Subject: four-axis SCARA robot for our range

Hello,

We supply handling units to builders of small assembly machines, who bolt them into their own cells. They keep asking for a tabletop SCARA robot. Please design and build one for us: 400 a year, at 9,500 euros each or less.

It must reach 600 mm, lift through 200 mm, carry 6 kg, and work in to 250 mm from its shoulder axis in front. The shoulder should swing 115° to each side, and the elbow fold 130° either way throughout that swing. Stretched out with 6 kg, it swings 90° in 0.8 s, there and back every 4 s. In the same cycle it turns a gripper of 0.1 kg m² by 180° and back, in 0.5 s each way. Parts are pressed in with 120 N. Positions must repeat within 0.05 mm. A loaded gripper must not drop when the power fails.

Our customers' control cabinets are full. All that stands still, electronics included, has 220 x 500 mm of table (plugs apart), and the whole robot must fit under a 780 mm guard roof. Two people lift it in, so 28 kg at most. The tables have four M8 threads on 160 x 210 mm, and tools fit ISO 9409-1-31.5-4-M5. They need four air lines and 20 signal wires on the arm's outer half. Supply is a single-phase 230 V socket, 800 W.

The halls are dry, so IP20 will do. But fitters lean over the arm while setting up: no moving drive part may be open to touch above it. ISO 10218-1 applies.

You are a small machine shop with two fitters, so tooling has to pay back within three years and assembly must need only hand tools.

Regards,
Purchasing, handling units

The designer's answer:

**What the arm has to do**

Estimated masses are 4.9 kg for the inner arm, 8.3 kg for the outer arm and 0.8 kg for the spindle.

- Swing: stretched inertia is 6.8 × 0.60² + 8.3 × 0.485² + 0.4 = 4.8 kg m². Swinging 90° in 0.8 s takes 9.8 rad/s², so 47 N m; over the 4 s cycle that is 30 N m rms.
- Weight: the arm and load tilt the shoulder with 88 N m.
- Roll: 0.1 kg m² × 50 rad/s² = 5.0 N m, 2.5 N m rms.
- Repeatability: 0.05 mm at 600 mm is 17 seconds of arc.

**Design decisions**

1. **Electronics stand upright behind the column.** Beside the 144 mm column, a 126 mm box would need 270 mm of the 220 mm width. As a slab under the column, it would have to be unbolted from the table for every repair. Behind the column it takes 126 x 186 x 329 mm and opens at the rear. The price is that the folded arm can meet it (decision 9).

2. **Arm lengths are 365 and 235 mm.** The roll drive's row fills the outer arm: 65.7 mm from elbow to motor, 68.3 to the countershaft, 101.0 to the spindle. Equal arms of 300 mm would raise the payload's inertia at the elbow to (300/235)² = 1.6 times. At 145° of fold the spindle comes within 219 mm of the shoulder.

3. **Strain wave gears at shoulder and elbow, ratio 50.** A planetary gear with 3' of play would lose 0.5 mm at the tool.
   - The shoulder's size 25 gives 39 N m rated and 98 peak, against 30 and 47. Size 20, with 25 rated, is too small here. The 400 W motor gives 1.27 × 50 × 0.8 = 51 N m; a 200 W one would give 26.
   - The elbow needs about 15 N m to stay straight in that swing. Size 20 gives 25 rated and 56 peak, with a 200 W motor.
   - Crossed roller bearings in the gears take the tilting moment, so neither joint has another bearing. Their permissible moment is still to be checked against 88 N m at the shoulder and 25 N m at the elbow.

4. **The elbow motor sits on the elbow.** In the base it would need a long belt through the arm, whose stretch costs accuracy. Its 0.8 kg adds only 0.8 × 0.365² = 0.11 kg m² to the 4.8.

5. **One hollow 20 mm spindle lifts and turns.** It has ball screw and spline grooves, with a driven nut for each. A separate slide would have to carry the roll motor up and down. Here both 100 W motors stay fixed to the outer arm.
   - Lift: belt 24 to 36 teeth, lead 20 mm: 0.32 × 1.5 × 2π / 0.02 × 0.9 = 136 N. Direct drive would give 90 N, under the 120 N asked.
   - Roll: two belt stages, 10 to 1, give 2.9 N m rated and 8.7 peak. One stage from the motor's 20-tooth 3GT pulley would need a wheel 191 mm across, in an arm 136 mm wide.
   - Turning the spline nut alone would screw the spindle up or down, so the controller turns the lift motor with it. For the same reason both motors have brakes. Payload and spindle put 67 N × 0.02 / 2π = 0.21 N m on each nut; the brakes hold 0.48 and 3.2 N m.

6. **The inner arm is one extrusion,** 142 x 54 mm in 6063-T6, with three chambers. The middle one has 12.5 mm walls above and below. Each gear is sunk through one of them and bolted by its flange to the other; this keeps 2 mm between column and arm, and between the arms. Eight M5 screws hold it at the shoulder, set out along its length on a 68 mm circle. The outermost takes 440 N; evenly spaced it would take 600 N or more.

7. **Column and outer-arm frame are sand castings in A356.** Milled from solid, the column would start as a 23 kg block. Die-casting dies would have only 1,200 robots to pay back over; that is not costed. The column has 4.5 mm side walls and a 10 mm rear wall that takes the box's M6 threads. The frame is a 54 mm high tray in which the roll belts run.

8. **Two moulded covers in PC-ABS, 3 mm thick.** The front one carries a hood over the spindle's upper end, which stands 659 mm above the table. The seam near the elbow lets the rear cover come off past the conduit.

9. **Stops, and the arm beside the box.** Urethane sleeves on 14 mm steel pins meet the arm at 132.9° (shoulder) and 146.4° (elbow), just past the software limits of 132° and 145°. Peak shoulder torque loads a pin with 98 / 0.121 = 810 N. Past 103° of shoulder swing, each further degree takes 2° off the elbow's fold toward the box. This should leave about 19 mm between outer arm and box, still to be tested. A second pair of pin seats stops the shoulder at 104.4° for cells that must not rely on software.

10. **One outside conduit between two swivel fittings.** The gears sit on the motor shafts, so nothing can pass through the joints; hollow units with offset motors would cost more at both. Sixteen leads and tubes run in it, among them four air lines and a 25-core user cable. They are tied to a bracket at each end.

**Making**

- Castings: 1° of draft or more on the column's foot and the frame, 3 mm fillets, milled at the joint faces.
- Extrusions (inner arm, box sides): sawn, then milled or drilled. The sides' ribs carry the four drives and lead their heat into the wall; there is no fan.
- Milled 6061: shoulder motor flange, box front and lids, nut plate, countershaft housing, end caps.
- Turned: output flanges, nut housing, both nut pulleys and the conduit flange in 6061; collars, shaft-end washers and tool flange in free-cutting steel; countershaft in C45; stop pins in 42CrMo4.
- Laser-cut sheet: rear and top panels, floor plate, joint caps, bearing cap; also bent for motor plates, cover lugs and harness brackets.
- Bought: motors, drives, gears, spindle with nuts, belts, the other pulleys, conduit fittings, controller and supplies. The safety board is an assembled FR4 board.

**Assembly and service**

1. Build shoulder gear, motor and braking resistor onto their flange, and lower it into the column.
2. Bolt on the box front with its electronics, then the inner arm.
3. Build the outer arm on the bench, and tension its three belts with their screws.
4. Screw it to the inner arm from below, then fit the conduit's lower end and the shoulder stops.
5. Fit the box sides with their drives, plug these from the rear, and close the rear panel and top lid.
6. Lower the front cover over the spindle and slide the rear one in.

For service, the lift motor comes out upward through a window in the nut plate. The guard roof leaves only 83 mm over the hood, so it has to come off before the front cover can.

**Check against the brief**

The model that follows still lacks the stouter stops for shoulder and elbow named at the end. They hold up its release, and so do the buyer's answers on shoulder and elbow.

- Reach 600 mm and stroke 200 mm: met; 204 mm between buffers.
- Payload 6 kg: met for the lift drive, 67 N of weight against 136 N rated; the side load on the spline nut with the spindle right down is to be tested.
- Inner limit 250 mm: met, 219 mm.
- Shoulder ±115°: met, ±132°, with the stops in their wide seats; missed in the second pair, at 104.4°. Question to the buyer: will that do for cells that need those seats? If not, the box has to become narrower, as for the elbow, and these seats have to move past 115°.
- Elbow ±130° throughout: missed. Toward the box the fold drops below 130° past 110.5° of shoulder swing, and is 121° at 115°. The other way it keeps 145°. Question to the buyer: will that do? If not, the box has to become narrower and deeper, with its electronics laid out anew; whether they fit in the 500 − 441 = 59 mm of depth still free is to be checked.
- Swing and roll times: met by calculation, to be tested. The swing takes 47 of 98 N m peak and 30 of 39 rated; the roll, run after it, 5.0 of 8.7 and 2.5 of 2.9.
- Pressing 120 N: met, 136 N.
- Repeatability: to be tested.
- No drop on power failure: holding is met, 0.48 against 0.21 N m; how far the spindle sinks before the brakes close, also out of a roll, is to be tested. Pressing the brake button lets the spindle sink slowly.
- Table space: met, 190 x 441 mm with the stop button. Height: met at the hood, about 697 mm; the conduit's arch at full swing is to be tested.
- Mass 28 kg: first estimate 22 kg, sum of pieces nearer 25 kg; to be weighed.
- Table threads, tool face, air lines and wires: met; four 9 mm holes on 160 x 210 mm, four M5 threads on a 31.5 mm circle, four lines, 25 cores.
- 230 V, 800 W and IP20: to be tested, with the heat of the closed box.
- Nothing open to touch above the arm: met, by covers and hood.
- ISO 10218-1: missed, as it wants stops that hold at full speed and rated load (see the end); the rest is to be tested.
- Hand-tool assembly: to be tested on the first robots. The rear panel's earth tags sit on an M4 screw with nuts, as a self-clinching stud would need a press. The countershaft's bearings are at most 7 + 8 = 15 µm tight on their k5 seats, and go on with a fitting sleeve and hammer.
- Price and tooling payback: not costed; both sums are due before release. Sand castings, one arm extrusion, two cover moulds and gears keyed straight to their motors serve them.

Three weak spots remain. With the stops in their wide seats, only the controller keeps the arm off the box, and without power it can be pushed against it; the second seats should prevent that, but miss the 115°. And the shoulder stops are too weak for a full-speed crash with 6 kg. At 7.0 rad/s it would bring ½ × 4.8 × 7.0² = 118 J, so the shoulder's top speed is limited to 4.4 rad/s, which leaves ½ × 4.8 × 4.4² = 46 J; the swing asked for peaks at 9.8 × 0.4 = 3.9 rad/s. Over the 5 mm of a sleeve's wall, 46 J still mean 46 / 0.005 = 9200 N on average, against the 810 N of decision 9. That could bend a stop pin; the drives have to brake first. The pins and sleeves must become stouter stops with more spring travel, sized for those 46 J plus the motor's push and tested at full speed in both pairs of seats; these have to move, the wide pair into some of the 17° beyond the 115° asked, the other so that the arm still halts short of the box. The elbow's stop, with the same pin and sleeve, is too weak as well. With 6 kg the inertia at the elbow is about 6.8 × 0.235² + 8.3 × 0.12² + 0.1 = 0.6 kg m², so a crash at its top speed of 10.5 rad/s brings ½ × 0.6 × 10.5² = 33 J, or 33 / 0.005 = 6600 N on average. It must become stouter in the same way, and be tested at full speed too.

design.py (build123d, millimetres) builds the pieces and their assembly, and ends with product, the parts list, where each made piece names the folder of its shop programs. Its other words: bodies: what moves as one, the first standing still; joins: how the copies of a body hold; joints: a tree, each at 0 in the pose drawn; flexible: thin and springy; stops: copies that meet at the end of a range; couples: gears, screws, belts and cables; cables: drawn only; order: each copy with the way it comes from, and how far; show: about six seconds of the product at work; stands: false if it is held, hung or bolted down; mounted: what a wall, door or bench holds; yearly: how many are made in a year; spec: the ratings, loads, sizes and flows of such a product; drives: what moves each axis; tools: tool points with their payload; unit: two parts of one bought reducer or screw. Part 1 of 4:

FILE: design.py
"""Four-axis tabletop SCARA robot: 600 mm reach, 200 mm stroke, 6 kg payload, with its drives in the rear box."""
import functools
import math
from dataclasses import dataclass

from build123d import *


UP, DOWN, RIGHT, LEFT, BACK, FRONT = (0, 0, 1), (0, 0, -1), (1, 0, 0), (-1, 0, 0), (0, 1, 0), (0, -1, 0)
BASED = (Align.CENTER, Align.CENTER, Align.MIN)
PITCH = {3: 0.5, 4: 0.7, 5: 0.8, 6: 1.0, 10: 1.0, 12: 1.0, 16: 1.0, 36: 1.5}  # ISO metric: coarse to M6, fine above
CLEARANCE = {3: 3.4, 4: 4.5, 5: 5.5, 6: 6.6}
SUNK_HEAD = {3: 6.72}  # ISO 10642
DRILL_POINT = 140
LEAD_IN = 0.5
FIT = 0.04  # play of a spigot in its bore
DOWEL_TIGHT, DOWEL_FREE = 4.98, 5.02  # reamed for a 5 mm pin
SAND_DRAFT, SAND_FILLET = 1, 3


@dataclass
class Holes:
    """Like holes: their mouths, the way out of them, diameter and depth. kind: drilled, tapped, reamed, bored (a fit) or milled."""
    at: list
    out: tuple
    d: float
    depth: float
    kind: str = "drilled"
    through: bool = True
    counterbore: tuple = None
    countersink: float = 0

    @property
    def core(self):
        return round(self.d - PITCH[self.d], 2) if self.kind == "tapped" else self.d

    @property
    def drilled_depth(self):
        return self.depth + (1.5 * PITCH[self.d] + 0.1 if self.kind == "tapped" and not self.through else 0)


def tapped(at, out, d, depth, through=False):
    return Holes(at, out, d, depth, "tapped", through)


def clear(at, out, d, depth, **more):
    return Holes(at, out, CLEARANCE[d], depth, **more)


def sunk(at, out, d, depth):
    return Holes(at, out, CLEARANCE[d], depth, countersink=SUNK_HEAD[d])


def seat(at, out, d, depth, through=False):
    return Holes([at], out, d, depth, "bored", through, countersink=d + 2 * LEAD_IN)


def ring(circle, count, z=0, start=0, y=0):
    turns = [math.radians(start + 360 * k / count) for k in range(count)]
    return [(circle / 2 * math.cos(a), y + circle / 2 * math.sin(a), z) for a in turns]


def both(*points):
    return [(side * x, y, z) for x, y, z in points for side in (1, -1)]


def level(points, z):
    return [(x, y, z) for x, y, _ in points]


def tan(degrees):
    return math.tan(math.radians(degrees))


# ---- Axes
INNER_LENGTH, OUTER_LENGTH, STROKE = 365, 235, 200
J1_RANGE, J2_RANGE, J4_RANGE = 132, 145, 360
J1_FREE, FOLD_RATE = 103, 2  # up to this J1 the folded arm clears the rear box; each degree beyond it takes so many off J2's fold toward the box
OVERTRAVEL = 2  # between each end of the stroke and its buffer
TRAVEL = STROKE + 2 * OVERTRAVEL
ARM_Z, RIM_Z = 222, 305  # middle of the inner arm; rim of the outer-arm frame
SHAFT_Y = -OUTER_LENGTH


def elbow_range(j1):
    """The controller's limits of J2 at this angle of J1."""
    return [side * (J2_RANGE - FOLD_RATE * max(0, side * j1 - J1_FREE)) for side in (-1, 1)]


# ---- Bought drives
@dataclass
class Gear:
    """A hat-type strain wave unit with its crossed roller bearing; heights from the rigid ring's face."""
    size: int
    outside: float
    spigot: float
    bore: float
    height: float
    outer_circle: float
    inner_circle: float
    screw: int
    ring_seal: float
    flange_seal: float
    ratio: int = 50


@dataclass
class Motor:
    """An AC servo with a keyed, tapped shaft; heights from the mounting face."""
    square: float
    pilot: float
    pilot_h: float
    circle: float
    flange: float
    shaft: float
    shoulder: float
    reach: float
    key: float
    key_length: float
    end_screw: int
    stator: float
    encoder: float
    brake: float = 0


J1_GEAR = Gear(25, 110, 85, 63, 34, 102, 77, 4, 65, 80)
J2_GEAR = Gear(20, 90, 70, 51, 28, 84, 62, 3, 53, 66)
J1_MOTOR = Motor(60, 50, 3, 70, 7, 14, 4, 30, 5, 20, 5, 80, 25)
J2_MOTOR = Motor(60, 50, 3, 70, 7, 14, 4, 30, 5, 20, 5, 60, 25)
J3_MOTOR = J4_MOTOR = Motor(40, 30, 2.5, 46, 5, 8, 4.5, 25, 3, 16, 3, 50, 20, brake=30)  # sold with a 3 mm key
KEYWAY = {3: 1.4, 5: 2.3}  # DIN 6885, depth in the hub
KEYSEAT = {3: 1.8, 5: 3.0}  # DIN 6885, depth in the shaft
GEAR_WALL, GEAR_PILOT = 14, 2  # between motor and gear; the rigid ring's recess
MOTOR_CORD = 1.5  # the O-ring on a motor's pilot, which closes the gear's grease room
SEAL_GROOVE = {1.5: (2.0, 1.15), 2: (2.7, 1.5)}  # O-ring cord: width and depth of its face groove
HUB_TOP = 17  # the wave generator's hub, over the rigid ring's face


def gear_seat(gear, motor, face, way):
    """The holes that join a motor and a rigid ring through a wall. face: the ring's seat; way: 1 if the gear stands above it."""
    out, back, behind = (0, 0, way), (0, 0, -way), face - way * GEAR_WALL
    return dict(
        ring=seat((0, 0, face + way * GEAR_PILOT), out, gear.spigot, GEAR_PILOT),
        pilot=Holes([(0, 0, behind)], back, motor.pilot, GEAR_WALL, "bored"),
        motor_seal=Holes([(0, 0, behind)], back, motor.pilot + 2 * SEAL_GROOVE[MOTOR_CORD][0], SEAL_GROOVE[MOTOR_CORD][1], "milled", False),
        ring_screws=clear(ring(gear.inner_circle, 16, behind, 11.25), back, gear.screw, GEAR_WALL, counterbore=(2 * gear.screw, gear.screw + 1)),
        motor_screws=tapped(ring(motor.circle, 4, behind, 45), back, 4, 8.2))


# ---- Swing stops: a urethane sleeve on a steel pin, which stands in a bored seat and is held by a thread under it
BUMPER_D, BUMPER_BORE, BUMPER_H = 24, 13.5, 18  # reaches 8 over the inner arm's round edge, onto its flat flank
STOP_D, STOP_HEAD_D, STOP_HEAD_H, STOP_SEAT, STOP_THREAD, STOP_THREAD_L, STOP_KEY, STOP_KEY_DEPTH = 14, 16, 2, 7, 12, 8, 6, 5  # the pin
STOP_RELIEF = 1.5 * PITCH[STOP_THREAD]


def stop_holes(at, out, wall):
    floors = [tuple(Vector(p) - Vector(out) * STOP_SEAT) for p in at]
    return dict(seat=Holes(at, out, STOP_D, STOP_SEAT, "bored", False, countersink=STOP_D + 2 * LEAD_IN), thread=tapped(floors, out, STOP_THREAD, wall - STOP_SEAT, True))


# ---- Base column, on the J1 axis at the floor
COLUMN_R, COLUMN_FLAT, COLUMN_HALF, COLUMN_BACK, COLUMN_TOP = 72, 68, 60, 164, 185
COLUMN_WALL, COLUMN_BACK_WALL, COLUMN_FLANGE, COLUMN_LEDGE, COLUMN_BACK_LEDGE, BOX_LEDGE = 4.5, 10, 12, 16, 11.5, 3.5
FOOT_HALF, FOOT_FRONT, FOOT_BACK, FOOT_T, FOOT_CORNER = 95, -70, 176, 13, 6
BOX_Z, BOX_TOP = 15, 344
WINDOW_HALF, WINDOW_LOW, WINDOW_HIGH, WINDOW_R = 36, 45, 155, 12  # cable way into the box
FLOOR_INSET, FLOOR_RECESS, FLOOR_T = 5, 4, 1.5
FOOT_BOLTS = Holes(both((80, -50, 0), (80, 160, 0)), DOWN, 9, FOOT_T + 0.5)
FOOT_DOWELS = Holes([(80, 110, 0), (-80, 0, 0)], DOWN, 6, FOOT_T + 0.5, "reamed")
FLOOR_SCREWS = tapped(both((61.5, 0, FLOOR_RECESS), (49.5, 130, FLOOR_RECESS)), DOWN, 4, 13, True)
DECK_SCREWS = tapped(both((32, -55, COLUMN_TOP), (64, 0, COLUMN_TOP), (51, 50, COLUMN_TOP), (50, 142, COLUMN_TOP)), UP, 5, 16, True)
DECK_DOWELS = Holes(both((50, 120, COLUMN_TOP)), UP, DOWEL_TIGHT, COLUMN_FLANGE + 3, "reamed")
NARROW_STOPS = tapped(both((48, 98, COLUMN_TOP)), UP, STOP_THREAD, COLUMN_FLANGE + 3, True)  # moved here, the J1 stops keep the arm off the rear box at any J2
STOP_EAR, STOP_EAR_FILLET = 24, 5  # the column's flange widens round these threads
BOX_BOLTS = tapped(both(*[(46, COLUMN_BACK, z) for z in (40, 100, 160)]), BACK, 6, COLUMN_BACK_WALL, True)

# ---- Deck: the J1 motor flange that closes the column, on the J1 axis at its underside
DECK_T, DECK_BOSS = 8, 92
DECK_TOP = COLUMN_TOP + DECK_T
GLAND_Y, GLAND_H, GLAND_THREAD, HARNESS_BORE = 134, 61, 36, 29
DECK_UNDER = DECK_T - GEAR_PILOT - GEAR_WALL  # the lower face of the motor's boss, and of the pads under the stops
STOP_X, STOP_Y = 32, 143
DECK_PAD = (21, 43, 132, 151.5, 7)  # x from and to, y from and to, corner
DECK_STOPS = stop_holes(both((STOP_X, STOP_Y, DECK_T)), UP, DECK_T - DECK_UNDER)
NARROW_SEATS = Holes(level(NARROW_STOPS.at, DECK_T), UP, STOP_D, DECK_T, "bored", countersink=STOP_D + 2 * LEAD_IN)  # plugged; a pin in them stands on the column
RESISTOR_Y, RESISTOR_SIZE, RESISTOR_PITCH, RESISTOR_EAR = 71, (65, 47, 24), (35, 37), 3.7  # the braking resistor hangs under the deck, which spreads its heat
RESISTOR_EARS = [(j * RESISTOR_PITCH[0] / 2, k * RESISTOR_PITCH[1] / 2) for j in (1, -1) for k in (1, -1)]
BRACKET_HALF, BRACKET_FOOT, BRACKET_H, BRACKET_T, BRACKET_NOTCH, TIE_Z, TIE_W = 12, 20, 20, 2, 2, 12, 4.8  # the harness is tied at both ends of the conduit
BRACKET_SCREWS = clear([(-13, k * 6, BRACKET_T) for k in (1, -1)], UP, 3, BRACKET_T)
DECK_SEAT = gear_seat(J1_GEAR, J1_MOTOR, DECK_T - GEAR_PILOT, 1)
DECK_HOLES = dict(
    screws=clear(level(DECK_SCREWS.at, DECK_T), UP, 5, DECK_T, counterbore=(9.5, 5.2)),
    dowels=Holes(level(DECK_DOWELS.at, DECK_T), UP, DOWEL_FREE, DECK_T, "reamed"),
    gland=tapped([(0, GLAND_Y, DECK_T)], UP, GLAND_THREAD, DECK_T, True),
    resistor=tapped([(x, y + RESISTOR_Y, 0) for x, y in RESISTOR_EARS], DOWN, 4, 5.4),
    bracket=tapped([(y, GLAND_Y - HARNESS_BORE / 2 + x, 0) for x, y, _ in BRACKET_SCREWS.at], DOWN, 3, 4))
J1_FACE = DECK_TOP - GEAR_PILOT

# ---- Rear box, in the base's frame
BOX_HALF, BOX_BACK, BOX_FRONT_T, BOX_CORNER, PANEL_T = 63, 350, 8, 4, 3
BOX_MID, BOX_INSIDE, PANEL_Y = (BOX_Z + BOX_TOP) / 2, COLUMN_BACK + BOX_FRONT_T, BOX_BACK - PANEL_T
LID_CAP, LID_RIM, LID_HALF, LID_RIM_W, LID_POCKET_R = 3, 9, 54, 10, 7
WALL_HALF_H = (BOX_TOP - BOX_Z) / 2 - LID_CAP
LID_SCREW_Z = WALL_HALF_H - LID_RIM / 2
SIDE_T, SIDE_RIB_W, SIDE_RIBS = 3.5, 12, (202, 270, 338)
FLUTE_PITCH, FLUTE_W, FLUTE_DEPTH, FLUTE_FIRST, FLUTES = 17, 5, 1.2, 176.5, 10
DRIVE_SIZE, DRIVE_Z, DRIVE_EAR = (28, 84, 116), 61.5, 3
DRIVE_Y, DRIVE_PITCH = (SIDE_RIBS[0] + SIDE_RIBS[1]) / 2, (SIDE_RIBS[1] - SIDE_RIBS[0], 106)
CONTROLLER_Z, CONTROLLER_SIZE, RECTIFIER_Z, RECTIFIER_SIZE = 205, (90, 18, 66), 283.5, (94, 20, 72)
SUPPLY_Y, SUPPLY_SIZE = 294, (82, 82, 28)
FRONT_EARTH_AT = (-46, BOX_INSIDE, 70)  # earths the front plate and the column that it is bolted to
# Front plate, side and rear panel have their origin at the box's mid height; a lid has it on its outer face.
FRONT_HOLES = dict(
    bolts=clear([(x, BOX_INSIDE, z - BOX_MID) for x, _, z in BOX_BOLTS.at], BACK, 6, BOX_FRONT_T),
    rectifier=clear(both(*[(38, BOX_INSIDE, RECTIFIER_Z - BOX_MID + k * 25.5) for k in (-1, 1)]), BACK, 6, BOX_FRONT_T),
    earth=tapped([Vector(FRONT_EARTH_AT) - (0, 0, BOX_MID)], BACK, 4, BOX_FRONT_T, True),
    controller=tapped(both(*[(40, BOX_INSIDE, CONTROLLER_Z - BOX_MID + k * 28) for k in (-1, 1)]), BACK, 3, 5.8))
FRONT_EDGE_SCREWS = [tapped(both((45, COLUMN_BACK + BOX_FRONT_T / 2, k * WALL_HALF_H)), (0, 0, k), 3, 8) for k in (1, -1)]
SIDE_HOLES = dict(
    lids=sunk([(BOX_HALF, y, k * LID_SCREW_Z) for y in SIDE_RIBS for k in (1, -1)], RIGHT, 3, BOX_HALF - LID_HALF),
    drives=tapped([(LID_HALF, y, k * DRIVE_Z + j * DRIVE_PITCH[1] / 2) for y in SIDE_RIBS[:2] for k in (1, -1) for j in (1, -1)], LEFT, 3, 5.8),
    panel=tapped([(58, PANEL_Y, z) for z in (-120, 0, 120)], BACK, 3, 8))
LID_HOLES = dict(
    front=sunk(level(FRONT_EDGE_SCREWS[0].at, 0), DOWN, 3, LID_CAP),
    supply=tapped(both(*[(LID_HALF - LID_RIM_W / 2, SUPPLY_Y + k * 12, LID_CAP + LID_RIM) for k in (-1, 1)]), UP, 3, 7))
LID_EDGE_SCREWS = [tapped([(k * LID_HALF, y, LID_CAP + LID_RIM / 2) for y in ribs], (k, 0, 0), 3, depth, through)  # through the rim beside the pocket, blind behind it
                   for k in (1, -1) for ribs, depth, through in ((SIDE_RIBS[:2], LID_RIM_W, True), (SIDE_RIBS[2:], 7.8, False))]
LID_PANEL_SCREWS = tapped(both((25, PANEL_Y, LID_CAP + LID_RIM / 2)), BACK, 3, 6)
# Rear panel: x and height over the floor of each fitting
INLET_AT, INLET_CUT, INLET_PITCH = (-26, 100), (28, 48), 36
BASE_DSUB_AT, DSUB_CUT, DSUB_PITCH, DSUB_SLANT = (13, 104), (42.4, 11.4), 47, 10  # D-sub 25, IEC 60807
BASE_AIR_AT = {4: [(40, 120), (40, 142)], 6: [(40, 76), (40, 98)]}
AIR_THREAD, PANEL_PLAY = {4: 10, 6: 12}, 0.4
PANEL_NUTS = {10: (13, 3), 12: (15, 3), 16: (19, 4)}  # across flats, height
SAFETY_AT, NETWORK_AT, PENDANT_AT, SIGNAL_AT = (-32, 150), (-6, 150), (19, 150), (24, 56)
STOP_AT, RESET_AT, BATTERY_AT, EARTH_AT = (33, 186), (33, 220), (-20, 197), (-26, 52)
BATTERY_SIZE, BATTERY_PITCH = (62, 58, 16), 68
BOARD_Z, BOARD_SIZE, BOARD_PITCH, BOARD_T, BOARD_GAP = 283, (98, 90), (90, 82), 1.6, 8


def on_panel(*places):
    return [(x, BOX_BACK, z - BOX_MID) for x, z in places]


def fitting_holes(at, out, thread, depth):
    return Holes(at, out, thread + PANEL_PLAY, depth)


REAR_HOLES = dict(
    screws=clear(both(*[(x, BOX_BACK, z) for x, _, z in SIDE_HOLES["panel"].at], *[(LID_PANEL_SCREWS.at[0][0], BOX_BACK, k * LID_SCREW_Z) for k in (1, -1)]), BACK, 3, PANEL_T),
    inlet=tapped(on_panel(*[(INLET_AT[0] + k * INLET_PITCH / 2, INLET_AT[1]) for k in (1, -1)]), BACK, 3, PANEL_T, True),
    dsub=tapped(on_panel(*[(BASE_DSUB_AT[0], BASE_DSUB_AT[1] + k * DSUB_PITCH / 2) for k in (1, -1)]), BACK, 3, PANEL_T, True),
    signals=tapped(on_panel(*[(SIGNAL_AT[0] + k * DSUB_PITCH / 2, SIGNAL_AT[1]) for k in (1, -1)]), BACK, 3, PANEL_T, True),
    air4=fitting_holes(on_panel(*BASE_AIR_AT[4]), BACK, AIR_THREAD[4], PANEL_T),
    air6=fitting_holes(on_panel(*BASE_AIR_AT[6]), BACK, AIR_THREAD[6], PANEL_T),
    sockets=fitting_holes(on_panel(SAFETY_AT, NETWORK_AT, PENDANT_AT, RESET_AT), BACK, 12, PANEL_T),
    stop=fitting_holes(on_panel(STOP_AT), BACK, 16, PANEL_T),
    battery=tapped(on_panel(*[(BATTERY_AT[0], BATTERY_AT[1] + k * BATTERY_PITCH / 2) for k in (1, -1)]), BACK, 3, PANEL_T, True),
    board=tapped(on_panel(*[(j * BOARD_PITCH[0] / 2, BOARD_Z + k * BOARD_PITCH[1] / 2) for j in (1, -1) for k in (1, -1)]), BACK, 3, PANEL_T, True),
    earth=clear(on_panel(EARTH_AT), BACK, 4, PANEL_T))

# ---- Inner arm, on the J1 axis at its mid height
ARM_HALF, ARM_H, ARM_R, ARM_ROOT, ARM_TIP, END_CAP_T = 71, 54, 8, 61, -416, 3
ARM_WALL, ARM_SIDE_WALL, ARM_WEB, ARM_BAND, ARM_BAND_HALF, ARM_SEAT = 4.5, 4, 3, 12.5, 31, 16  # each band has 1.5 of stock on its seat
ARM_LINES, ARM_LINE_W, ARM_LINE_DEPTH = (-4, 0, 4), 1.6, 0.6
CAP_D, CAP_T, CAP_RECESS, CAP_SCREW_R = 80, 2, 1.5, 34
FLANGE_T, FLANGE_RIM, FLANGE_PILOT, FLANGE_PILOT_H, FLANGE_CIRCLE = 13, 8, 36, 4, 54  # output flanges
SHOULDER_CIRCLE, SHOULDER_TURNS = 68, (45, 75, 105, 135)  # the screws of J1 stand far out along the arm, where they take its bending
LUG_X, LUG_W, LUG_DEPTH, LUG_SCREW, LUG_ROOM = 52, 12, 12, 7, 2.5  # the lugs of an end cap bear on the lower wall only


def arm_screws(gear, z, y=0):
    if gear is J1_GEAR:
        return [p for turn in SHOULDER_TURNS for p in ring(SHOULDER_CIRCLE, 2, z, turn, y)]
    return ring(FLANGE_CIRCLE, 8, z, 22.5, y)


def arm_joint(gear, y, way):
    """One end of the inner arm. way: 1 where the gear hangs from the upper wall, -1 where it stands on the lower one."""
    out, face = (0, 0, way), way * ARM_H / 2
    recess = face - way * CAP_RECESS
    under = ARM_H / 2 - CAP_RECESS - ARM_SEAT
    return dict(
        pocket=Holes([(0, y, -face)], (0, 0, -way), gear.outside + 2, ARM_H / 2 + ARM_SEAT, "milled", False),
        pilot=seat((0, y, way * ARM_SEAT), (0, 0, -way), FLANGE_PILOT, under + CAP_RECESS, True),
        dowel=Holes([(way * FLANGE_CIRCLE / 2, y, way * ARM_SEAT)], (0, 0, -way), DOWEL_FREE, under + CAP_RECESS, "reamed"),
        recess=Holes([(0, y, face)], out, CAP_D + 0.4, CAP_RECESS, "milled", False),
        screws=clear(arm_screws(gear, recess, y), out, 5, under, counterbore=(9.5, 5.2)),
        cap=tapped(ring(2 * CAP_SCREW_R, 2, recess, 90, y), out, 3, 7))


ARM_J1, ARM_J2 = arm_joint(J1_GEAR, 0, 1), arm_joint(J2_GEAR, -INNER_LENGTH, -1)
ARM_END_SCREWS = sunk(both((LUG_X, ARM_ROOT - LUG_SCREW, -ARM_H / 2), (LUG_X, ARM_TIP + LUG_SCREW, -ARM_H / 2)), DOWN, 3, ARM_WALL)
LUG_LOW, LUG_HIGH = ARM_WALL + 0.1 - ARM_H / 2, ARM_H / 2 - ARM_WALL - LUG_ROOM
END_CAP_SCREWS = tapped(both((LUG_X, -LUG_SCREW, LUG_LOW)), DOWN, 3, 8.5)
CAP_SCREWS = sunk(ring(2 * CAP_SCREW_R, 2, CAP_T, 90), UP, 3, CAP_T)


def flange_holes(gear):
    return dict(gear=clear(ring(gear.outer_circle, 12, FLANGE_RIM, 15), UP, gear.screw, FLANGE_RIM),
                arm=tapped(arm_screws(gear, FLANGE_T), UP, 5, 9),
                dowel=Holes([(FLANGE_CIRCLE / 2, 0, FLANGE_T)], UP, DOWEL_TIGHT, 8, "reamed", False))


# ---- Outer arm, on the J2 axis at the frame's rim
REAR_R, NOSE_R, STRAIGHT = 68, 50, 80
FLANK_R = ((OUTER_LENGTH - STRAIGHT) ** 2 + REAR_R**2 - NOSE_R**2) / (2 * (REAR_R - NOSE_R))
FLANK_TURN = math.asin((OUTER_LENGTH - STRAIGHT) / (FLANK_R - NOSE_R))
FRAME_H, FRAME_TAPER, FRAME_EDGE = 54, 2.5, 4
FRAME_WALL, FRAME_FLOOR, FRAME_DRAFT = 5, -48, 2.5
REBATE_W, REBATE_H = 3.3, 2  # the covers stand in a rebate all round the rim
GATE_POCKET_L, GATE_POCKET_W, GATE_POCKET_DEPTH = 12, 3.5, 0.8  # in the rebate's floor, for what is left of each cover's gate
PAD_HALF, PAD_Y, PAD_H = 17, SHAFT_Y - 51.5, 32
PAD_SCREWS = tapped([(x, PAD_Y, z) for x in (-12, 0, 12) for z in (-8, -25)], FRONT, 4, 8)
J2_FACE, J2_BOSS, J2_PAD, NOSE_BORE, NOSE_BOSS, NOSE_FLOOR = -58, 80, 77, 70, 80, -40
FRAME_SEAT = gear_seat(J2_GEAR, J2_MOTOR, J2_FACE, -1)

# Ball screw spline: 20 mm shaft, lead 20, compact nuts
SHAFT_D, SHAFT_BORE, SHAFT_LEAD, SHAFT_TOP, SHAFT_PLAIN = 20, 14, 20, 354, 28
BALL_R, GROOVE_DEPTH, FLAT_DEPTH = 1.6, 1.1, 0.5
NUT_BODY, NUT_FLANGE, NUT_FLANGE_T, NUT_CIRCLE, NUT_RING_H, NUT_D = 48, 64, 6, 56, 19, 39
SPLINE_NUT_L, SPLINE_CIRCLE, SCREW_NUT_L, SCREW_CIRCLE, SCREW_NUT_PROUD = 59, 30, 45, 31, 7
SPLINE_TOP = -FRAME_H - NUT_FLANGE_T + SPLINE_NUT_L
TOOL_Z, TOOL_D, TOOL_T, TOOL_HUB, TOOL_H, TOOL_RECESS = -94, 40, 9, 35, 19, 4  # ISO 9409-1-31.5-4-M5
TOOL_WEB, TOOL_WAY, TOOL_TURN = 2, 14.5, 225  # the shaft, h6 in a bore H7, ends on a web
SHAFT_LOW, TOOL_CLAMP_Z = TOOL_Z + TOOL_RECESS + TOOL_WEB, (TOOL_T + TOOL_H) / 2
TOOL_HOLES = dict(screws=tapped(ring(31.5, 4, 0, 45), DOWN, 5, 6), dowel=Holes(ring(31.5, 1, 0, 180), DOWN, 5, 5, "reamed", False))
TOOL_SET_SCREW = tapped([(0, TOOL_HUB / 2, TOOL_CLAMP_Z)], BACK, 5, 8, True)  # clocks the flange on the shaft's flat; the slit hub carries the load
COLLARS = {"stop": (35, 11), "top": (40, 12)}  # diameter, height
CLAMPS = {**{kind: (d, h / 2) for kind, (d, h) in COLLARS.items()}, "tool": (TOOL_HUB, TOOL_CLAMP_Z)}  # diameter of a slit ring, height of its screw
COLLAR_SLIT, COLLAR_SEAT, COLLAR_SCREW_X, COLLAR_NOTCH = 1.5, 4.5, 13.5, 7.5
CIRCLIP_GROOVE, CIRCLIP_GROOVE_W, CIRCLIP_T = 19, 1.3, 1.2  # DIN 471, behind the top collar
BUFFER_D, BUFFER_T = 32, 4  # at both ends of the stroke


# ---- Belt drives
@dataclass
class Tooth:
    """A low-backlash GT belt and its groove. offset and back: the pitch line and the belt's back, over the pulley's tips."""
    pitch: int
    offset: float
    back: float
    depth: float
    root_r: float
    corner_r: float


GT3, GT5 = Tooth(3, 0.38, 1.3, 1.14, 0.85, 0.25), Tooth(5, 0.57, 1.9, 2, 1.52, 0.5)
TOOTH_FLARE = 8
# The small pulleys have 6.7, 8 and 10.8 teeth in mesh. At peak torque the belts pull 100 N, 273 N and 50 N.
TEETH = dict(j4_motor=20, wheel=90, pinion=18, spline=40, j3_motor=24, screw=36)
BELTS = dict(first=(318, GT3, 9, "j4_motor", "wheel"), second=(350, GT5, 15, "pinion", "spline"), lift=(270, GT5, 9, "j3_motor", "screw"))  # length, form, width, pulleys
FORM = {pulley: form for _, form, _, *pulleys in BELTS.values() for pulley in pulleys}
SIDE_PLAY, STOCK_FLANGE, PULLEY_FLANGE, FLANGE_RISE = 1, 1, 1.5, 2.3  # a belt's room on each side; flanges of bought and of made pulleys


def tip_r(pulley):
    return round(TEETH[pulley] * FORM[pulley].pitch / math.tau - FORM[pulley].offset, 2)


def centres(belt):
    length, form, _, small, large = BELTS[belt]
    half = (length - form.pitch * (TEETH[small] + TEETH[large]) / 2) / 4
    return round(half + math.sqrt(half**2 - (tip_r(large) - tip_r(small)) ** 2 / 2), 1)


def tooth_ends(belt, play=SIDE_PLAY):
    """The heights between which a pulley of this belt has teeth."""
    return BELT_Z[belt] - play, BELT_Z[belt] + BELTS[belt][2] + play


COUNTER_Y = SHAFT_Y + centres("second")
J4_Y, J3_Y = COUNTER_Y + centres("first"), SHAFT_Y + centres("lift")
BELT_Z = dict(first=-11.5, second=-30, lift=117.5)  # lower edges
WHEEL_Z, PINION_Z = tooth_ends("first", 1.5), tooth_ends("second", SIDE_PLAY + STOCK_FLANGE)
PULLEY_WEB, PULLEY_BORE, PULLEY_PILOT, BELL_D, SCREW_PULLEY_H = 5, 22, 2, 46, 13.5
WHEEL_HOLES = Holes(ring(48, 6, WHEEL_Z[1], 30), UP, 20, WHEEL_Z[1] - WHEEL_Z[0])
COUNTER_D, COUNTER_KEY, COUNTER_COLLAR, BEARING_D, BEARING_W, BEARING_Z, BEARING_SPAN = 10, 28, 13, 26, 8, 2, 36
COUNTER_LOW, COUNTER_TOP, SPRING_H, BEARING_CAP_T = PINION_Z[0] + 0.5, BEARING_Z + BEARING_SPAN + BEARING_W, 2, 2
BRIDGE_HALF, BRIDGE_END_W, BRIDGE_WAIST, BRIDGE_T, BRIDGE_H, BRIDGE_BOSS = 60, 44, (34, 45), 10, COUNTER_TOP + SPRING_H, (46, 34)
SLOT_TRAVEL, BRIDGE_SLOT_X = 5, 54
BRIDGE_SLOTS = both((BRIDGE_SLOT_X, -4, 0), (BRIDGE_SLOT_X, 13, 0))
BRIDGE_HOLES = dict(bearings=seat((0, 0, BRIDGE_H), UP, BEARING_D, BRIDGE_H - BEARING_Z), passage=Holes([(0, 0, BEARING_Z)], UP, 22.5, BEARING_Z, "milled"),
                    keepers=tapped(both((17.5, 0, BRIDGE_H)), UP, 4, 8.4),
                    jacks=tapped(both((BRIDGE_SLOT_X, -BRIDGE_END_W / 2, BRIDGE_T / 2)), FRONT, 4, 9.4))
# Backed out against two pins in the frame, the jack screws draw the second belt tight.
JACK_SCREW, JACK_PIN_Y, JACK_PIN, JACK_PIN_DEPTH = 12, -33, 20, 11
PLATE_T, PLATE_HALF, PLATE_FRONT, PLATE_BACK, TAB_Y, TAB_W, TAB_H, TAB_SCREW, TENSION_SCREW = 4, 46, -22, 24, 37, 16, 15, 7.5, 25  # motor plates
PLATE_SLOTS = both((39, -11, 0), (39, 11, 0))
PLATE_HOLES = dict(motor=tapped(ring(J3_MOTOR.circle, 2, PLATE_T, 45), UP, 4, PLATE_T, True),
                   tension=tapped([(0, TAB_Y + PLATE_T, PLATE_T + TAB_SCREW)], BACK, 4, PLATE_T, True))
HOUSING_FLANGE, HOUSING_FLANGE_T, HOUSING_SPIGOT, HOUSING_H, HOUSING_ROOM, HOUSING_SEAT, HOUSING_FLAT = 92, 6, 3, 93, 55, 15, 35.5
NUT_PLATE_T, NUT_PLATE_BACK, NUT_PLATE_KNEE, MOTOR_WINDOW = 10, 30, 35, (66, 47)  # the J3 motor lifts out through the window with its plugs
NUT_Z = HOUSING_H + NUT_PLATE_T
SCREW_TOP = NUT_Z + NUT_FLANGE_T + SCREW_NUT_PROUD
TOP_COLLAR_Z = SCREW_TOP + SCREW_PULLEY_H + TRAVEL + BUFFER_T
CIRCLIP_Z = TOP_COLLAR_Z + COLLARS["top"][1]
HOUSING_HOLES = dict(
    foot=clear(both(*[(40 * math.sin(math.radians(a)), -40 * math.cos(math.radians(a)), HOUSING_FLANGE_T) for a in (35, 100)]), UP, 4, HOUSING_FLANGE_T),
    nut=tapped(ring(NUT_CIRCLE, 6, HOUSING_H), UP, 4, 10.2))
NUT_PLATE_HOLES = dict(
    nut=seat((0, 0, NUT_PLATE_T), UP, NUT_BODY, NUT_PLATE_T, True),
    screws=clear(ring(NUT_CIRCLE, 6, NUT_PLATE_T), UP, 4, NUT_PLATE_T),
    motor=tapped([(x, y + centres("lift"), NUT_PLATE_T) for x, y, _ in PLATE_SLOTS], UP, 5, NUT_PLATE_T, True))
SPLINE_PULLEY_SCREWS = clear(ring(SPLINE_CIRCLE, 4, PULLEY_WEB, 45), UP, 4, PULLEY_WEB)
SCREW_PULLEY_SCREWS = clear(ring(SCREW_CIRCLE, 4, SCREW_PULLEY_H, 45), UP, 4, SCREW_PULLEY_H, counterbore=(7.5, 4.5))

# Covers
COVER_H, COVER_WALL, COVER_LEAN, TOP_INSET, SEAM_Y, SEAM_GAP, SEAM_LEAN = 153, 3, 2.4, 12, -15, 0.4, 1
CREASE = dict(tip=47, cheek=63, top=126, knee=-160)  # the bevel's lower edge: heights at nose, cheek and top, and where it turns level
SHOULDER = dict(tip=85, cheek=100, top=150, knee=-172)  # its upper edge
SHOULDER_INSET, SHOULDER_LEAN = 6, 1.6
HOOD = [(COVER_H, 38, 30, 43), (156, 37.9, 24.5, 43), (163, 37.6, 21.5, 43), (400, 29.5, 16, 34.5)]  # height, nose radius, tail radius, tail's centre behind the shaft
HOOD_TOP, HOOD_SLOPE, HOOD_STEP, HOOD_EDGE = 367, 29, 2, 4
SPINE = [(-60, 157), (-24, 159), (6, 170), (9, 354), (40, 366), (80, 367)]  # side view of the raised collar and spine, from the shaft
SPINE_BENDS = (40, 18, 14)
POST_H, TOP_PANEL_T, TOP_PANEL_HALF, TOP_PANEL_FRONT = 140, 4, 52, -138
PANEL_TOP = POST_H + TOP_PANEL_T
POSTS = both((43, -100, 0), (42, 17, 0))
PORT_WINDOW, PORT_Y, PORT_R = (62, 82), -91, 6
ARM_AIR_AT = {4: both((11, -121, 0)), 6: both((11, -102, 0))}
ARM_DSUB_Y, BUTTON_AT, PANEL_EARTH_AT = -82, both((14, -62, 0)), (-42, -66, TOP_PANEL_T)
CONDUIT_FLANGE_D, CONDUIT_FLANGE_H, CONDUIT_PILOT, CONDUIT_D = 80, 17, 44, 36
ELBOW_D, ELBOW_RISE, ELBOW_BEND, ELBOW_ANGLE, ELBOW_RUN, ELBOW_NUT_D, ELBOW_NUT_H, ELBOW_NUT_FLATS = 45, 19, 32, 45, 21, 51, 29, 46
COVER_BOSS = 9
COVE_R, COVE_Y = COVER_WALL / 2, SHAFT_Y + 5  # the round between the covers' top and flanks, inside; it begins where the top leaves the hood
FRONT_COVER_SCREWS, REAR_COVER_SCREWS = both((46, -34, COVER_H), (42, -126, COVER_H)), both((46, -6, COVER_H))
LUG_Y, LUG_HALF, LUG_T, LUG_FOOT, LUG_H, LUG_FOOT_SCREW, SIDE_SCREW_Z, SIDE_SCREW_PITCH, SIDE_HOLE = -16, 17, 4, 20, 28, 13, 20, 20, 5
LUG_OUT = (math.cos(math.radians(COVER_LEAN)), 0, math.sin(math.radians(COVER_LEAN)))
LUG_HOLES = dict(foot=clear([(-LUG_FOOT_SCREW, k * SIDE_SCREW_PITCH / 2, LUG_T) for k in (1, -1)], UP, 4, LUG_T),
                 cover=tapped([(-SIDE_SCREW_Z * tan(COVER_LEAN), k * SIDE_SCREW_PITCH / 2, SIDE_SCREW_Z) for k in (1, -1)], LUG_OUT, 4, LUG_T, True))


def side_screws(end):
    """The screws of one cover in its two flanks. end: -1 ahead of the seam, 1 behind it."""
    x, _, z = Vector(REAR_R - COVER_WALL, 0, 0) + Vector(LUG_HOLES["cover"].at[0]) + Vector(LUG_OUT) * COVER_WALL
    return [Holes([(k * x, LUG_Y + end * SIDE_SCREW_PITCH / 2, z)], (k * LUG_OUT[0], 0, LUG_OUT[2]), SIDE_HOLE, COVER_WALL) for k in (1, -1)]


TOP_PANEL_HOLES = dict(
    posts=clear(level(POSTS, TOP_PANEL_T), UP, 4, TOP_PANEL_T),
    flange=clear(ring(60, 4, TOP_PANEL_T, 45), UP, 4, TOP_PANEL_T),
    covers=tapped(level(FRONT_COVER_SCREWS + REAR_COVER_SCREWS, TOP_PANEL_T), UP, 4, TOP_PANEL_T, True),
    air4=fitting_holes(level(ARM_AIR_AT[4], TOP_PANEL_T), UP, AIR_THREAD[4], TOP_PANEL_T),
    air6=fitting_holes(level(ARM_AIR_AT[6], TOP_PANEL_T), UP, AIR_THREAD[6], TOP_PANEL_T),
    buttons=fitting_holes(level(BUTTON_AT, TOP_PANEL_T), UP, 12, TOP_PANEL_T),
    bracket=tapped([(y, HARNESS_BORE / 2 - x, TOP_PANEL_T) for x, y, _ in BRACKET_SCREWS.at], UP, 3, TOP_PANEL_T, True),
    earth=tapped([PANEL_EARTH_AT], UP, 4, TOP_PANEL_T, True),
    dsub=tapped(both((DSUB_PITCH / 2, ARM_DSUB_Y, TOP_PANEL_T)), UP, 3, TOP_PANEL_T, True))
CONDUIT_FLANGE_HOLES = dict(screws=tapped(level(TOP_PANEL_HOLES["flange"].at, 0), DOWN, 4, 8.2),
                            swivel=tapped([(0, 0, CONDUIT_FLANGE_H)], UP, GLAND_THREAD, CONDUIT_FLANGE_H + TOP_PANEL_T, True))

J2_BUMPER_Y, STOP_BOSS, FRAME_EARTH_AT, FLOOR_BOSS = -150, 24, both((52, -66, -32)), 12
FRAME_STOP = stop_holes([(0, J2_BUMPER_Y, -FRAME_H)], DOWN, STOP_SEAT + STOP_THREAD_L)
WELL_PADS = [(BRIDGE_SLOT_X - 6, COUNTER_Y + JACK_PIN_Y - 6, COUNTER_Y + BRIDGE_SLOTS[-1][1] + 7.5),  # inner face, front and back
             (REAR_R - COVER_WALL - LUG_FOOT_SCREW - 6, LUG_Y - 16.5, LUG_Y + 16.5)]
FRAME_TOP_HOLES = dict(
    nose=seat((0, SHAFT_Y, 0), UP, NOSE_BORE, -NOSE_FLOOR),
    motor=Holes([(0, 0, 0)], UP, J2_PAD + 1, -J2_FACE - GEAR_WALL, "milled", False),
    housing=tapped([(x, y + SHAFT_Y, 0) for x, y, _ in HOUSING_HOLES["foot"].at], UP, 4, 9.2),
    bridge=tapped([(x, y + COUNTER_Y, 0) for x, y, _ in BRIDGE_SLOTS], UP, 5, 12.4),
    pins=Holes(both((BRIDGE_SLOT_X, COUNTER_Y + JACK_PIN_Y, 0)), UP, DOWEL_TIGHT, JACK_PIN_DEPTH + 1, "reamed", False),
    plate=tapped([(x, y + J4_Y, NOSE_FLOOR) for x, y, _ in PLATE_SLOTS], UP, 5, 8.3),
    posts=tapped(level(POSTS, NOSE_FLOOR), UP, 4, 8.2),
    earth=tapped(FRAME_EARTH_AT, UP, 4, 8.2),
    lugs=tapped(both(*[(REAR_R - COVER_WALL + x, LUG_Y + y, 0) for x, y, _ in LUG_HOLES["foot"].at]), UP, 4, 9.2))
FLOOR_BOSSES = FRAME_TOP_HOLES["plate"].at + FRAME_TOP_HOLES["posts"].at
FRAME_LOW_HOLES = dict(nut=seat((0, SHAFT_Y, -FRAME_H), DOWN, NUT_BODY, FRAME_H + NOSE_FLOOR, True),
                       spline=tapped(ring(NUT_CIRCLE, 6, -FRAME_H, 0, SHAFT_Y), DOWN, 4, 9.2))


# ---- Features that many pieces share
def revolved(profile):
    """The solid of a profile of (radius, height) about z."""
    with BuildPart(mode=Mode.PRIVATE) as solid:
        with BuildSketch(Plane.XZ):
            Polygon(*profile, align=None)
        revolve(axis=Axis.Z)
    return solid.part


def hole_profile(h):
    r = h.d / 2
    if h.counterbore:
        mouth = [(h.counterbore[0] / 2, 0), (h.counterbore[0] / 2, -h.counterbore[1]), (r, -h.counterbore[1])]
    elif h.countersink:
        mouth = [(h.countersink / 2, 0), (r, r - h.countersink / 2)]
    else:
        mouth = [(r, 0)]
    if h.through or h.kind in ("bored", "milled"):
        depth = h.depth + 0.2 * h.through
        end = [(r, -depth), (0, -depth)]
    else:
        step = [(r, -h.depth)] if h.kind == "tapped" else []
        end = [*step, (h.core / 2, -h.drilled_depth), (0, -h.drilled_depth - h.core / 2 / tan(DRILL_POINT / 2))]
    return [(0, 0.2), (mouth[0][0], 0.2), *mouth, *end]


def drill(*patterns):
    """Takes these holes out of the piece that is being built."""
    for h in patterns:
        tool = revolved(hole_profile(h))
        with Locations(*[Location(Plane(p, z_dir=h.out)) for p in h.at]):
            add(tool, mode=Mode.SUBTRACT)


def prism(sketch, low, high, plane=Plane.XY, mode=Mode.ADD, taper=0):
    """Extrudes a sketch from one height over a plane to another."""
    return extrude(plane.offset(low) * sketch, high - low, dir=plane.z_dir, mode=mode, taper=taper)


def block(x0, x1, y0, y1, z0, z1, mode=Mode.ADD):
    with Locations(((x0 + x1) / 2, (y0 + y1) / 2, (z0 + z1) / 2)):
        Box(abs(x1 - x0), abs(y1 - y0), abs(z1 - z0), mode=mode)


def disc(d, z0, z1, at=((0, 0),), mode=Mode.ADD):
    with Locations(*[(p[0], p[1], z0) for p in at]):
        Cylinder(d / 2, z1 - z0, align=BASED, mode=mode)


def oblong(x0, x1, y0, y1, r=0):
    with BuildSketch(mode=Mode.PRIVATE) as s:
        with Locations(((x0 + x1) / 2, (y0 + y1) / 2)):
            RectangleRounded(x1 - x0, y1 - y0, r) if r else Rectangle(x1 - x0, y1 - y0)
    return s.sketch


def stadium(length, width, rotation=0):
    with BuildSketch(mode=Mode.PRIVATE) as s:
        SlotOverall(length, width, rotation=rotation)
    return s.sketch


def centred(size, r, y=0):
    return oblong(-size[0] / 2, size[0] / 2, y - size[1] / 2, y + size[1] / 2, r)


def slots(points, width):
    with BuildSketch(mode=Mode.PRIVATE) as s:
        with Locations(*[p[:2] for p in points]):
            SlotCenterToCenter(SLOT_TRAVEL, width, rotation=90)
    return s.sketch


def seal_groove(bore, cord, z, way):
    """The profile of an O-ring's groove in the face at z, which looks up (way 1) or down."""
    width, depth = SEAL_GROOVE[cord]
    r = (bore + cord - width) / 2
    return [(r, z), (r, z - way * depth), (r + width, z - way * depth), (r + width, z)]


ALONG_Y = Plane((0, 0, 0), x_dir=RIGHT, z_dir=FRONT)  # sketches in x and z; heights are -y


# ---- Base
def column_outline(inset=0, back=None, corner=2):
    with BuildSketch(mode=Mode.PRIVATE) as s:
        Circle(COLUMN_R - inset)
        add(oblong(-COLUMN_R, COLUMN_R, -2 * COLUMN_R, inset - COLUMN_FLAT), mode=Mode.SUBTRACT)
        add(oblong(inset - COLUMN_HALF, COLUMN_HALF - inset, 0, COLUMN_BACK - (inset if back is None else back)))
        fillet([v for v in s.vertices() if 10 < v.Y < COLUMN_R], 10)
        if inset:
            fillet(s.vertices().group_by(Axis.Y)[-1], corner)
            fillet([v for v in s.vertices() if v.Y < 1 + inset - COLUMN_FLAT], 20)
    return s.sketch


def foot_outline():
    return oblong(-FOOT_HALF, FOOT_HALF, FOOT_FRONT, FOOT_BACK, FOOT_CORNER)


def window_outline():
    return oblong(-WINDOW_HALF, WINDOW_HALF, WINDOW_LOW, WINDOW_HIGH, WINDOW_R)


def floor_outline(play=0):
    return column_outline(FLOOR_INSET + play, corner=9 - play)


def column_mouth():
    return column_outline(COLUMN_LEDGE, COLUMN_BACK_LEDGE, 8)


def column_top_mouth():
    with BuildSketch(mode=Mode.PRIVATE) as s:
        add(column_mouth())
        with Locations(*[p[:2] for p in NARROW_STOPS.at]):
            Circle(STOP_EAR / 2, mode=Mode.SUBTRACT)
        fillet([v for v in s.vertices() if abs(v.Y - NARROW_STOPS.at[0][1]) < STOP_EAR / 2], STOP_EAR_FILLET)
    return s.sketch


def column_room(past=1):
    """What the core leaves in the column: the room, its two mouths and the window, each running past the casting."""
    with BuildPart(mode=Mode.PRIVATE) as room:
        prism(column_outline(COLUMN_WALL, COLUMN_BACK_WALL, 5), FOOT_T, COLUMN_TOP - COLUMN_FLANGE)
        fillet(room.edges().group_by(Axis.Z)[0] + room.edges().group_by(Axis.Z)[-1], SAND_FILLET)
        prism(column_mouth(), -past, FOOT_T + SAND_FILLET)
        prism(column_top_mouth(), COLUMN_TOP - COLUMN_FLANGE - SAND_FILLET, COLUMN_TOP + past)
        prism(window_outline(), -COLUMN_BACK - past, 15 - COLUMN_BACK, ALONG_Y)
    return room.part


def column_outside(outline, stock=0):
    """A column of that outline on a foot that is still too large."""
    half, ridge = FOOT_HALF + 5, FOOT_T + FOOT_HALF * tan(SAND_DRAFT)  # the foot's top falls from the parting
    with BuildPart(mode=Mode.PRIVATE) as outside:
        with BuildSketch(ALONG_Y):
            Polygon((0, -stock), (half, -stock), (half, ridge - half * tan(SAND_DRAFT)), (0, ridge), align=None)
        extrude(amount=FOOT_BACK + 10, both=True)
        prism(outline & oblong(0, half, -half, FOOT_BACK), 1, COLUMN_TOP + stock)
        fillet([e for e in outside.edges(Select.NEW) if e.center().X > 1 and e.center().Z < BOX_Z], SAND_FILLET)
        mirror(about=Plane.YZ)
    return outside.part


def make_base_column():
    with BuildPart() as column:
        add(column_outside(column_outline(back=-BOX_LEDGE)))
        prism(foot_outline(), 0, COLUMN_TOP, mode=Mode.INTERSECT)
        block(-FOOT_HALF, FOOT_HALF, COLUMN_BACK, FOOT_BACK, BOX_Z, COLUMN_TOP, Mode.SUBTRACT)  # leaves a ledge for the box
        add(column_room(), mode=Mode.SUBTRACT)
        prism(floor_outline(), 0, FLOOR_RECESS, mode=Mode.SUBTRACT)
        drill(FOOT_BOLTS, FOOT_DOWELS, FLOOR_SCREWS, DECK_SCREWS, DECK_DOWELS, NARROW_STOPS, BOX_BOLTS)
    return column.part


def floor_plate_outline():
    with BuildSketch(mode=Mode.PRIVATE) as s:
        add(floor_outline(0.5))
        with Locations(*[p[:2] for p in FLOOR_SCREWS.at]):
            Circle(CLEARANCE[4] / 2, mode=Mode.SUBTRACT)
    return s.sketch


def make_floor_plate():
    with BuildPart() as plate:
        prism(floor_plate_outline(), 0, FLOOR_T)
    return plate.part


def deck_pads():
    x0, x1, y0, y1, corner = DECK_PAD
    return [oblong(*sorted((k * x0, k * x1)), y0, y1, corner) for k in (1, -1)]

def make_j1_motor_flange():
    with BuildPart() as deck:
        prism(column_outline(), 0, DECK_T)
        disc(DECK_BOSS, DECK_UNDER, 0)
        for pad in deck_pads():
            prism(pad, DECK_UNDER, 0)
        drill(*DECK_SEAT.values(), *DECK_HOLES.values(), *DECK_STOPS.values(), NARROW_SEATS)
        add(revolved(seal_groove(J1_GEAR.ring_seal, 1.5, DECK_T - GEAR_PILOT, 1)), mode=Mode.SUBTRACT)
    return deck.part


STOP_SOCKET = Holes([(0, 0, BUMPER_H)], UP, STOP_KEY, STOP_KEY_DEPTH + 1.5, through=False)


def stop_pin_profile(relief=True):
    """From the face that the sleeve stands on."""
    c, r, head, thread = LEAD_IN, (STOP_D - FIT) / 2, STOP_HEAD_D / 2, STOP_THREAD / 2
    tip, neck, root = -STOP_SEAT - STOP_THREAD_L, BUMPER_H - STOP_HEAD_H, thread - 0.7
    groove = [(thread, -STOP_SEAT - STOP_RELIEF), (root, -STOP_SEAT - STOP_RELIEF), (root, -STOP_SEAT)] if relief else [(thread, -STOP_SEAT)]
    return [(0, tip), (root, tip), (thread, tip + thread - root), *groove, (r, -STOP_SEAT), (r, neck), (head, neck), (head, BUMPER_H - c), (head - c, BUMPER_H), (0, BUMPER_H)]


def make_swing_stop_screw():
    with BuildPart() as pin:
        add(revolved(stop_pin_profile()))
        drill(STOP_SOCKET)
        socket(STOP_KEY, BUMPER_H, STOP_KEY_DEPTH)
    return pin.part


def box_front_section():
    with BuildSketch(mode=Mode.PRIVATE) as s:
        add(oblong(-BOX_HALF, BOX_HALF, COLUMN_BACK, BOX_INSIDE))
        fillet(s.vertices().group_by(Axis.Y)[0], BOX_CORNER)
    return s.sketch


def make_box_front():
    with BuildPart() as front:
        prism(box_front_section(), -WALL_HALF_H, WALL_HALF_H)
        prism(Pos(0, -BOX_MID) * window_outline(), -BOX_INSIDE, -COLUMN_BACK, ALONG_Y, Mode.SUBTRACT)
        drill(*FRONT_HOLES.values(), *FRONT_EDGE_SCREWS)
    return front.part


def box_side_section():
    """Fluted outside; two of the three ribs inside carry the drives and lead their heat into the wall."""
    with BuildSketch(mode=Mode.PRIVATE) as s:
        add(oblong(BOX_HALF - SIDE_T, BOX_HALF, BOX_INSIDE, PANEL_Y))
        for y in SIDE_RIBS:
            add(oblong(LID_HALF, BOX_HALF - 1, y - SIDE_RIB_W / 2, PANEL_Y if y == SIDE_RIBS[-1] else y + SIDE_RIB_W / 2))
        fillet([v for v in s.vertices() if abs(v.X - BOX_HALF + SIDE_T) < 0.01 and v.Y > BOX_INSIDE + 1], 2)
        with Locations(*[(BOX_HALF, FLUTE_FIRST + k * FLUTE_PITCH) for k in range(FLUTES)]):
            Polygon((0, FLUTE_W / 2), (-FLUTE_DEPTH, FLUTE_W / 2 - FLUTE_DEPTH), (-FLUTE_DEPTH, FLUTE_DEPTH - FLUTE_W / 2), (0, -FLUTE_W / 2), align=None, mode=Mode.SUBTRACT)
    return s.sketch


def make_box_side():
    with BuildPart() as side:
        prism(box_side_section(), -WALL_HALF_H, WALL_HALF_H)
        drill(*SIDE_HOLES.values())
    return side.part


def lid_outline():
    with BuildSketch(mode=Mode.PRIVATE) as s:
        add(oblong(-BOX_HALF, BOX_HALF, COLUMN_BACK, PANEL_Y))
        fillet(s.vertices().group_by(Axis.Y)[0], BOX_CORNER)
    return s.sketch


def lid_rim():
    return oblong(-LID_HALF, LID_HALF, BOX_INSIDE + 0.2, PANEL_Y)


def lid_pocket():
    return oblong(LID_RIM_W - LID_HALF, LID_HALF - LID_RIM_W, BOX_INSIDE + 4, PANEL_Y - LID_RIM_W, LID_POCKET_R)


def make_box_lid():
    with BuildPart() as lid:
        prism(lid_outline(), 0, LID_CAP)
        prism(lid_rim(), LID_CAP, LID_CAP + LID_RIM)
        prism(lid_pocket(), LID_CAP, LID_CAP + LID_RIM, mode=Mode.SUBTRACT)
        drill(*LID_HOLES.values(), *LID_EDGE_SCREWS, LID_PANEL_SCREWS)
    return lid.part


def dsub_outline(size=DSUB_CUT, r=2):
    with BuildSketch(mode=Mode.PRIVATE) as s:
        Trapezoid(*size, 90 - DSUB_SLANT)
        fillet(s.vertices(), r)
    return s.sketch


def rear_panel_outline():
    with BuildSketch(mode=Mode.PRIVATE) as s:
        RectangleRounded(2 * BOX_HALF, BOX_TOP - BOX_Z, 1.5)
        with Locations((INLET_AT[0], INLET_AT[1] - BOX_MID)):
            RectangleRounded(*INLET_CUT, 1.5, mode=Mode.SUBTRACT)
        with Locations((BASE_DSUB_AT[0], BASE_DSUB_AT[1] - BOX_MID)):
            add(dsub_outline(), rotation=90, mode=Mode.SUBTRACT)
        with Locations((SIGNAL_AT[0], SIGNAL_AT[1] - BOX_MID)):
            add(dsub_outline(), rotation=180, mode=Mode.SUBTRACT)
        with Locations((BATTERY_AT[0], BATTERY_AT[1] - BOX_MID)):
            RectangleRounded(BATTERY_SIZE[0] + 1, BATTERY_SIZE[1] + 1, 2, mode=Mode.SUBTRACT)
    return s.sketch


def make_rear_panel():
    with BuildPart() as panel:
        prism(rear_panel_outline(), -BOX_BACK, -PANEL_Y, ALONG_Y)
        drill(*REAR_HOLES.values())
    return panel.part


BOARD_HOLES = [(j * BOARD_PITCH[0] / 2, k * BOARD_PITCH[1] / 2) for j in (1, -1) for k in (1, -1)]


def make_safety_board():  # stop relays with reset and delay, brake and lamp switches, drive links and encoder battery
    with BuildPart() as board:
        with BuildSketch():
            Rectangle(*BOARD_SIZE)
            with Locations(*BOARD_HOLES):
                Circle(1.6, mode=Mode.SUBTRACT)
        extrude(amount=BOARD_T)
    return board.part


# ---- Inner arm
def arm_outline():
    return oblong(-ARM_HALF, ARM_HALF, -ARM_H / 2, ARM_H / 2, ARM_R)


def arm_section():
    """Three chambers; the middle one has thick walls for the two gears."""
    with BuildSketch(mode=Mode.PRIVATE) as s:
        add(arm_outline())
        RectangleRounded(2 * ARM_BAND_HALF, ARM_H - 2 * ARM_BAND, 3, mode=Mode.SUBTRACT)
        inner, outer = ARM_BAND_HALF + ARM_WEB, ARM_HALF - ARM_SIDE_WALL
        with Locations(*[(k * (inner + outer) / 2, 0) for k in (1, -1)]):
            RectangleRounded(outer - inner, ARM_H - 2 * ARM_WALL, 4, mode=Mode.SUBTRACT)
        with Locations(*[(k * ARM_HALF, z) for k in (1, -1) for z in ARM_LINES]):
            Polygon((0, ARM_LINE_W / 2), (-ARM_LINE_DEPTH, 0), (0, -ARM_LINE_W / 2), (ARM_LINE_DEPTH, 0), align=None, mode=Mode.SUBTRACT)
    return s.sketch


def make_inner_arm():
    with BuildPart() as arm:
        prism(arm_section(), -ARM_ROOT, -ARM_TIP, ALONG_Y)
        drill(*ARM_J1.values(), *ARM_J2.values(), ARM_END_SCREWS)
    return arm.part


def end_cap_lugs():
    return [oblong(k * LUG_X - LUG_W / 2, k * LUG_X + LUG_W / 2, LUG_LOW, LUG_HIGH, 2) for k in (1, -1)]


def make_end_cap():
    with BuildPart() as cap:
        prism(arm_outline(), -END_CAP_T, 0, ALONG_Y)
        for lug in end_cap_lugs():
            prism(lug, 0, LUG_DEPTH, ALONG_Y)
        drill(END_CAP_SCREWS)
    return cap.part


def make_joint_cap():
    with BuildPart() as cap:
        disc(CAP_D, 0, CAP_T)
        drill(CAP_SCREWS)
    return cap.part


def flange_profile(gear):
    """An output flange, from the gear's face: a spigot into the flexspline, a pilot into the arm."""
    c, spigot, pilot = LEAD_IN, (gear.bore - FIT) / 2, (FLANGE_PILOT - FIT) / 2
    r, step, top = gear.outside / 2, gear.outer_circle / 2 - gear.screw - 1, FLANGE_T + FLANGE_PILOT_H
    return [(0, -2), (spigot - c, -2), (spigot, c - 2), (spigot, 0), (r, 0), (r, FLANGE_RIM), (step, FLANGE_RIM), (step, FLANGE_T - c), (step - c, FLANGE_T),
            (pilot, FLANGE_T), (pilot, top - c), (pilot - c, top), (0, top)]


def output_flange(gear):
    with BuildPart() as flange:
        add(revolved(flange_profile(gear)))
        add(revolved(seal_groove(gear.flange_seal, 2, 0, -1)), mode=Mode.SUBTRACT)
        drill(*flange_holes(gear).values())
    return flange.part


def make_j1_output_flange():
    return output_flange(J1_GEAR)


def make_j2_output_flange():
    return output_flange(J2_GEAR)


WASHERS = {"hub": (22, 3, CLEARANCE[5]), "pulley": (14, 2, CLEARANCE[3])}  # diameter, thickness, hole


def washer_profile(kind):
    d, t, hole = WASHERS[kind]
    return [(hole / 2, 0), (d / 2, 0), (d / 2, t), (hole / 2, t)]


def make_hub_washer():
    with BuildPart() as washer:
        add(revolved(washer_profile("hub")))
    return washer.part


def make_pulley_washer():
    with BuildPart() as washer:
        add(revolved(washer_profile("pulley")))
    return washer.part


# ---- Outer arm: frame and covers
def flank(turn, inset):
    r = FLANK_R - inset
    return REAR_R - FLANK_R + r * math.cos(turn), -STRAIGHT - r * math.sin(turn)


def girth(line, inset_at):
    """A line round the outer arm: level behind its knee, and falling from there to the nose."""
    tip, cheek, top = line["tip"], line["cheek"], line["top"]
    knee, sweep = math.asin((-line["knee"] - STRAIGHT) / FLANK_R), math.pi / 2 - FLANK_TURN
    nose, rise = [], []
    for k in range(-8, 9):
        a = sweep * k / 8
        z = tip + (cheek - tip) * (1 - math.cos(a)) / (1 - math.cos(sweep))
        r = NOSE_R - inset_at(z)
        nose.append(Vector(r * math.sin(a), SHAFT_Y - r * math.cos(a), z))
    for k in range(5):
        z = cheek + (top - cheek) * k / 4
        rise.append(Vector(*flank(FLANK_TURN + (knee - FLANK_TURN) * k / 4, inset_at(z)), z))
    run = [Vector(*flank(knee * k / 2, inset_at(top)), top) for k in (2, 1, 0)]
    r = REAR_R - inset_at(top)

    def left(points):
        return [Vector(-p.X, p.Y, p.Z) for p in points[::-1]]

    def curve(points):
        return Edge.make_three_point_arc(points[0], points[len(points) // 2], points[-1]) if tip == top else Edge.make_spline(points)

    return Wire([curve(nose), curve(rise), Edge.make_three_point_arc(*run), Edge.make_line(run[-1], (r, 0, top)),
                 Edge.make_three_point_arc((r, 0, top), (0, r, top), (-r, 0, top)),
                 Edge.make_line((-r, 0, top), left(run)[0]), Edge.make_three_point_arc(*left(run)), curve(left(rise))])


def plan_view(inset, z=0, knee=CREASE["knee"]):
    return girth(dict(tip=z, cheek=z, top=z, knee=knee), lambda _: inset)
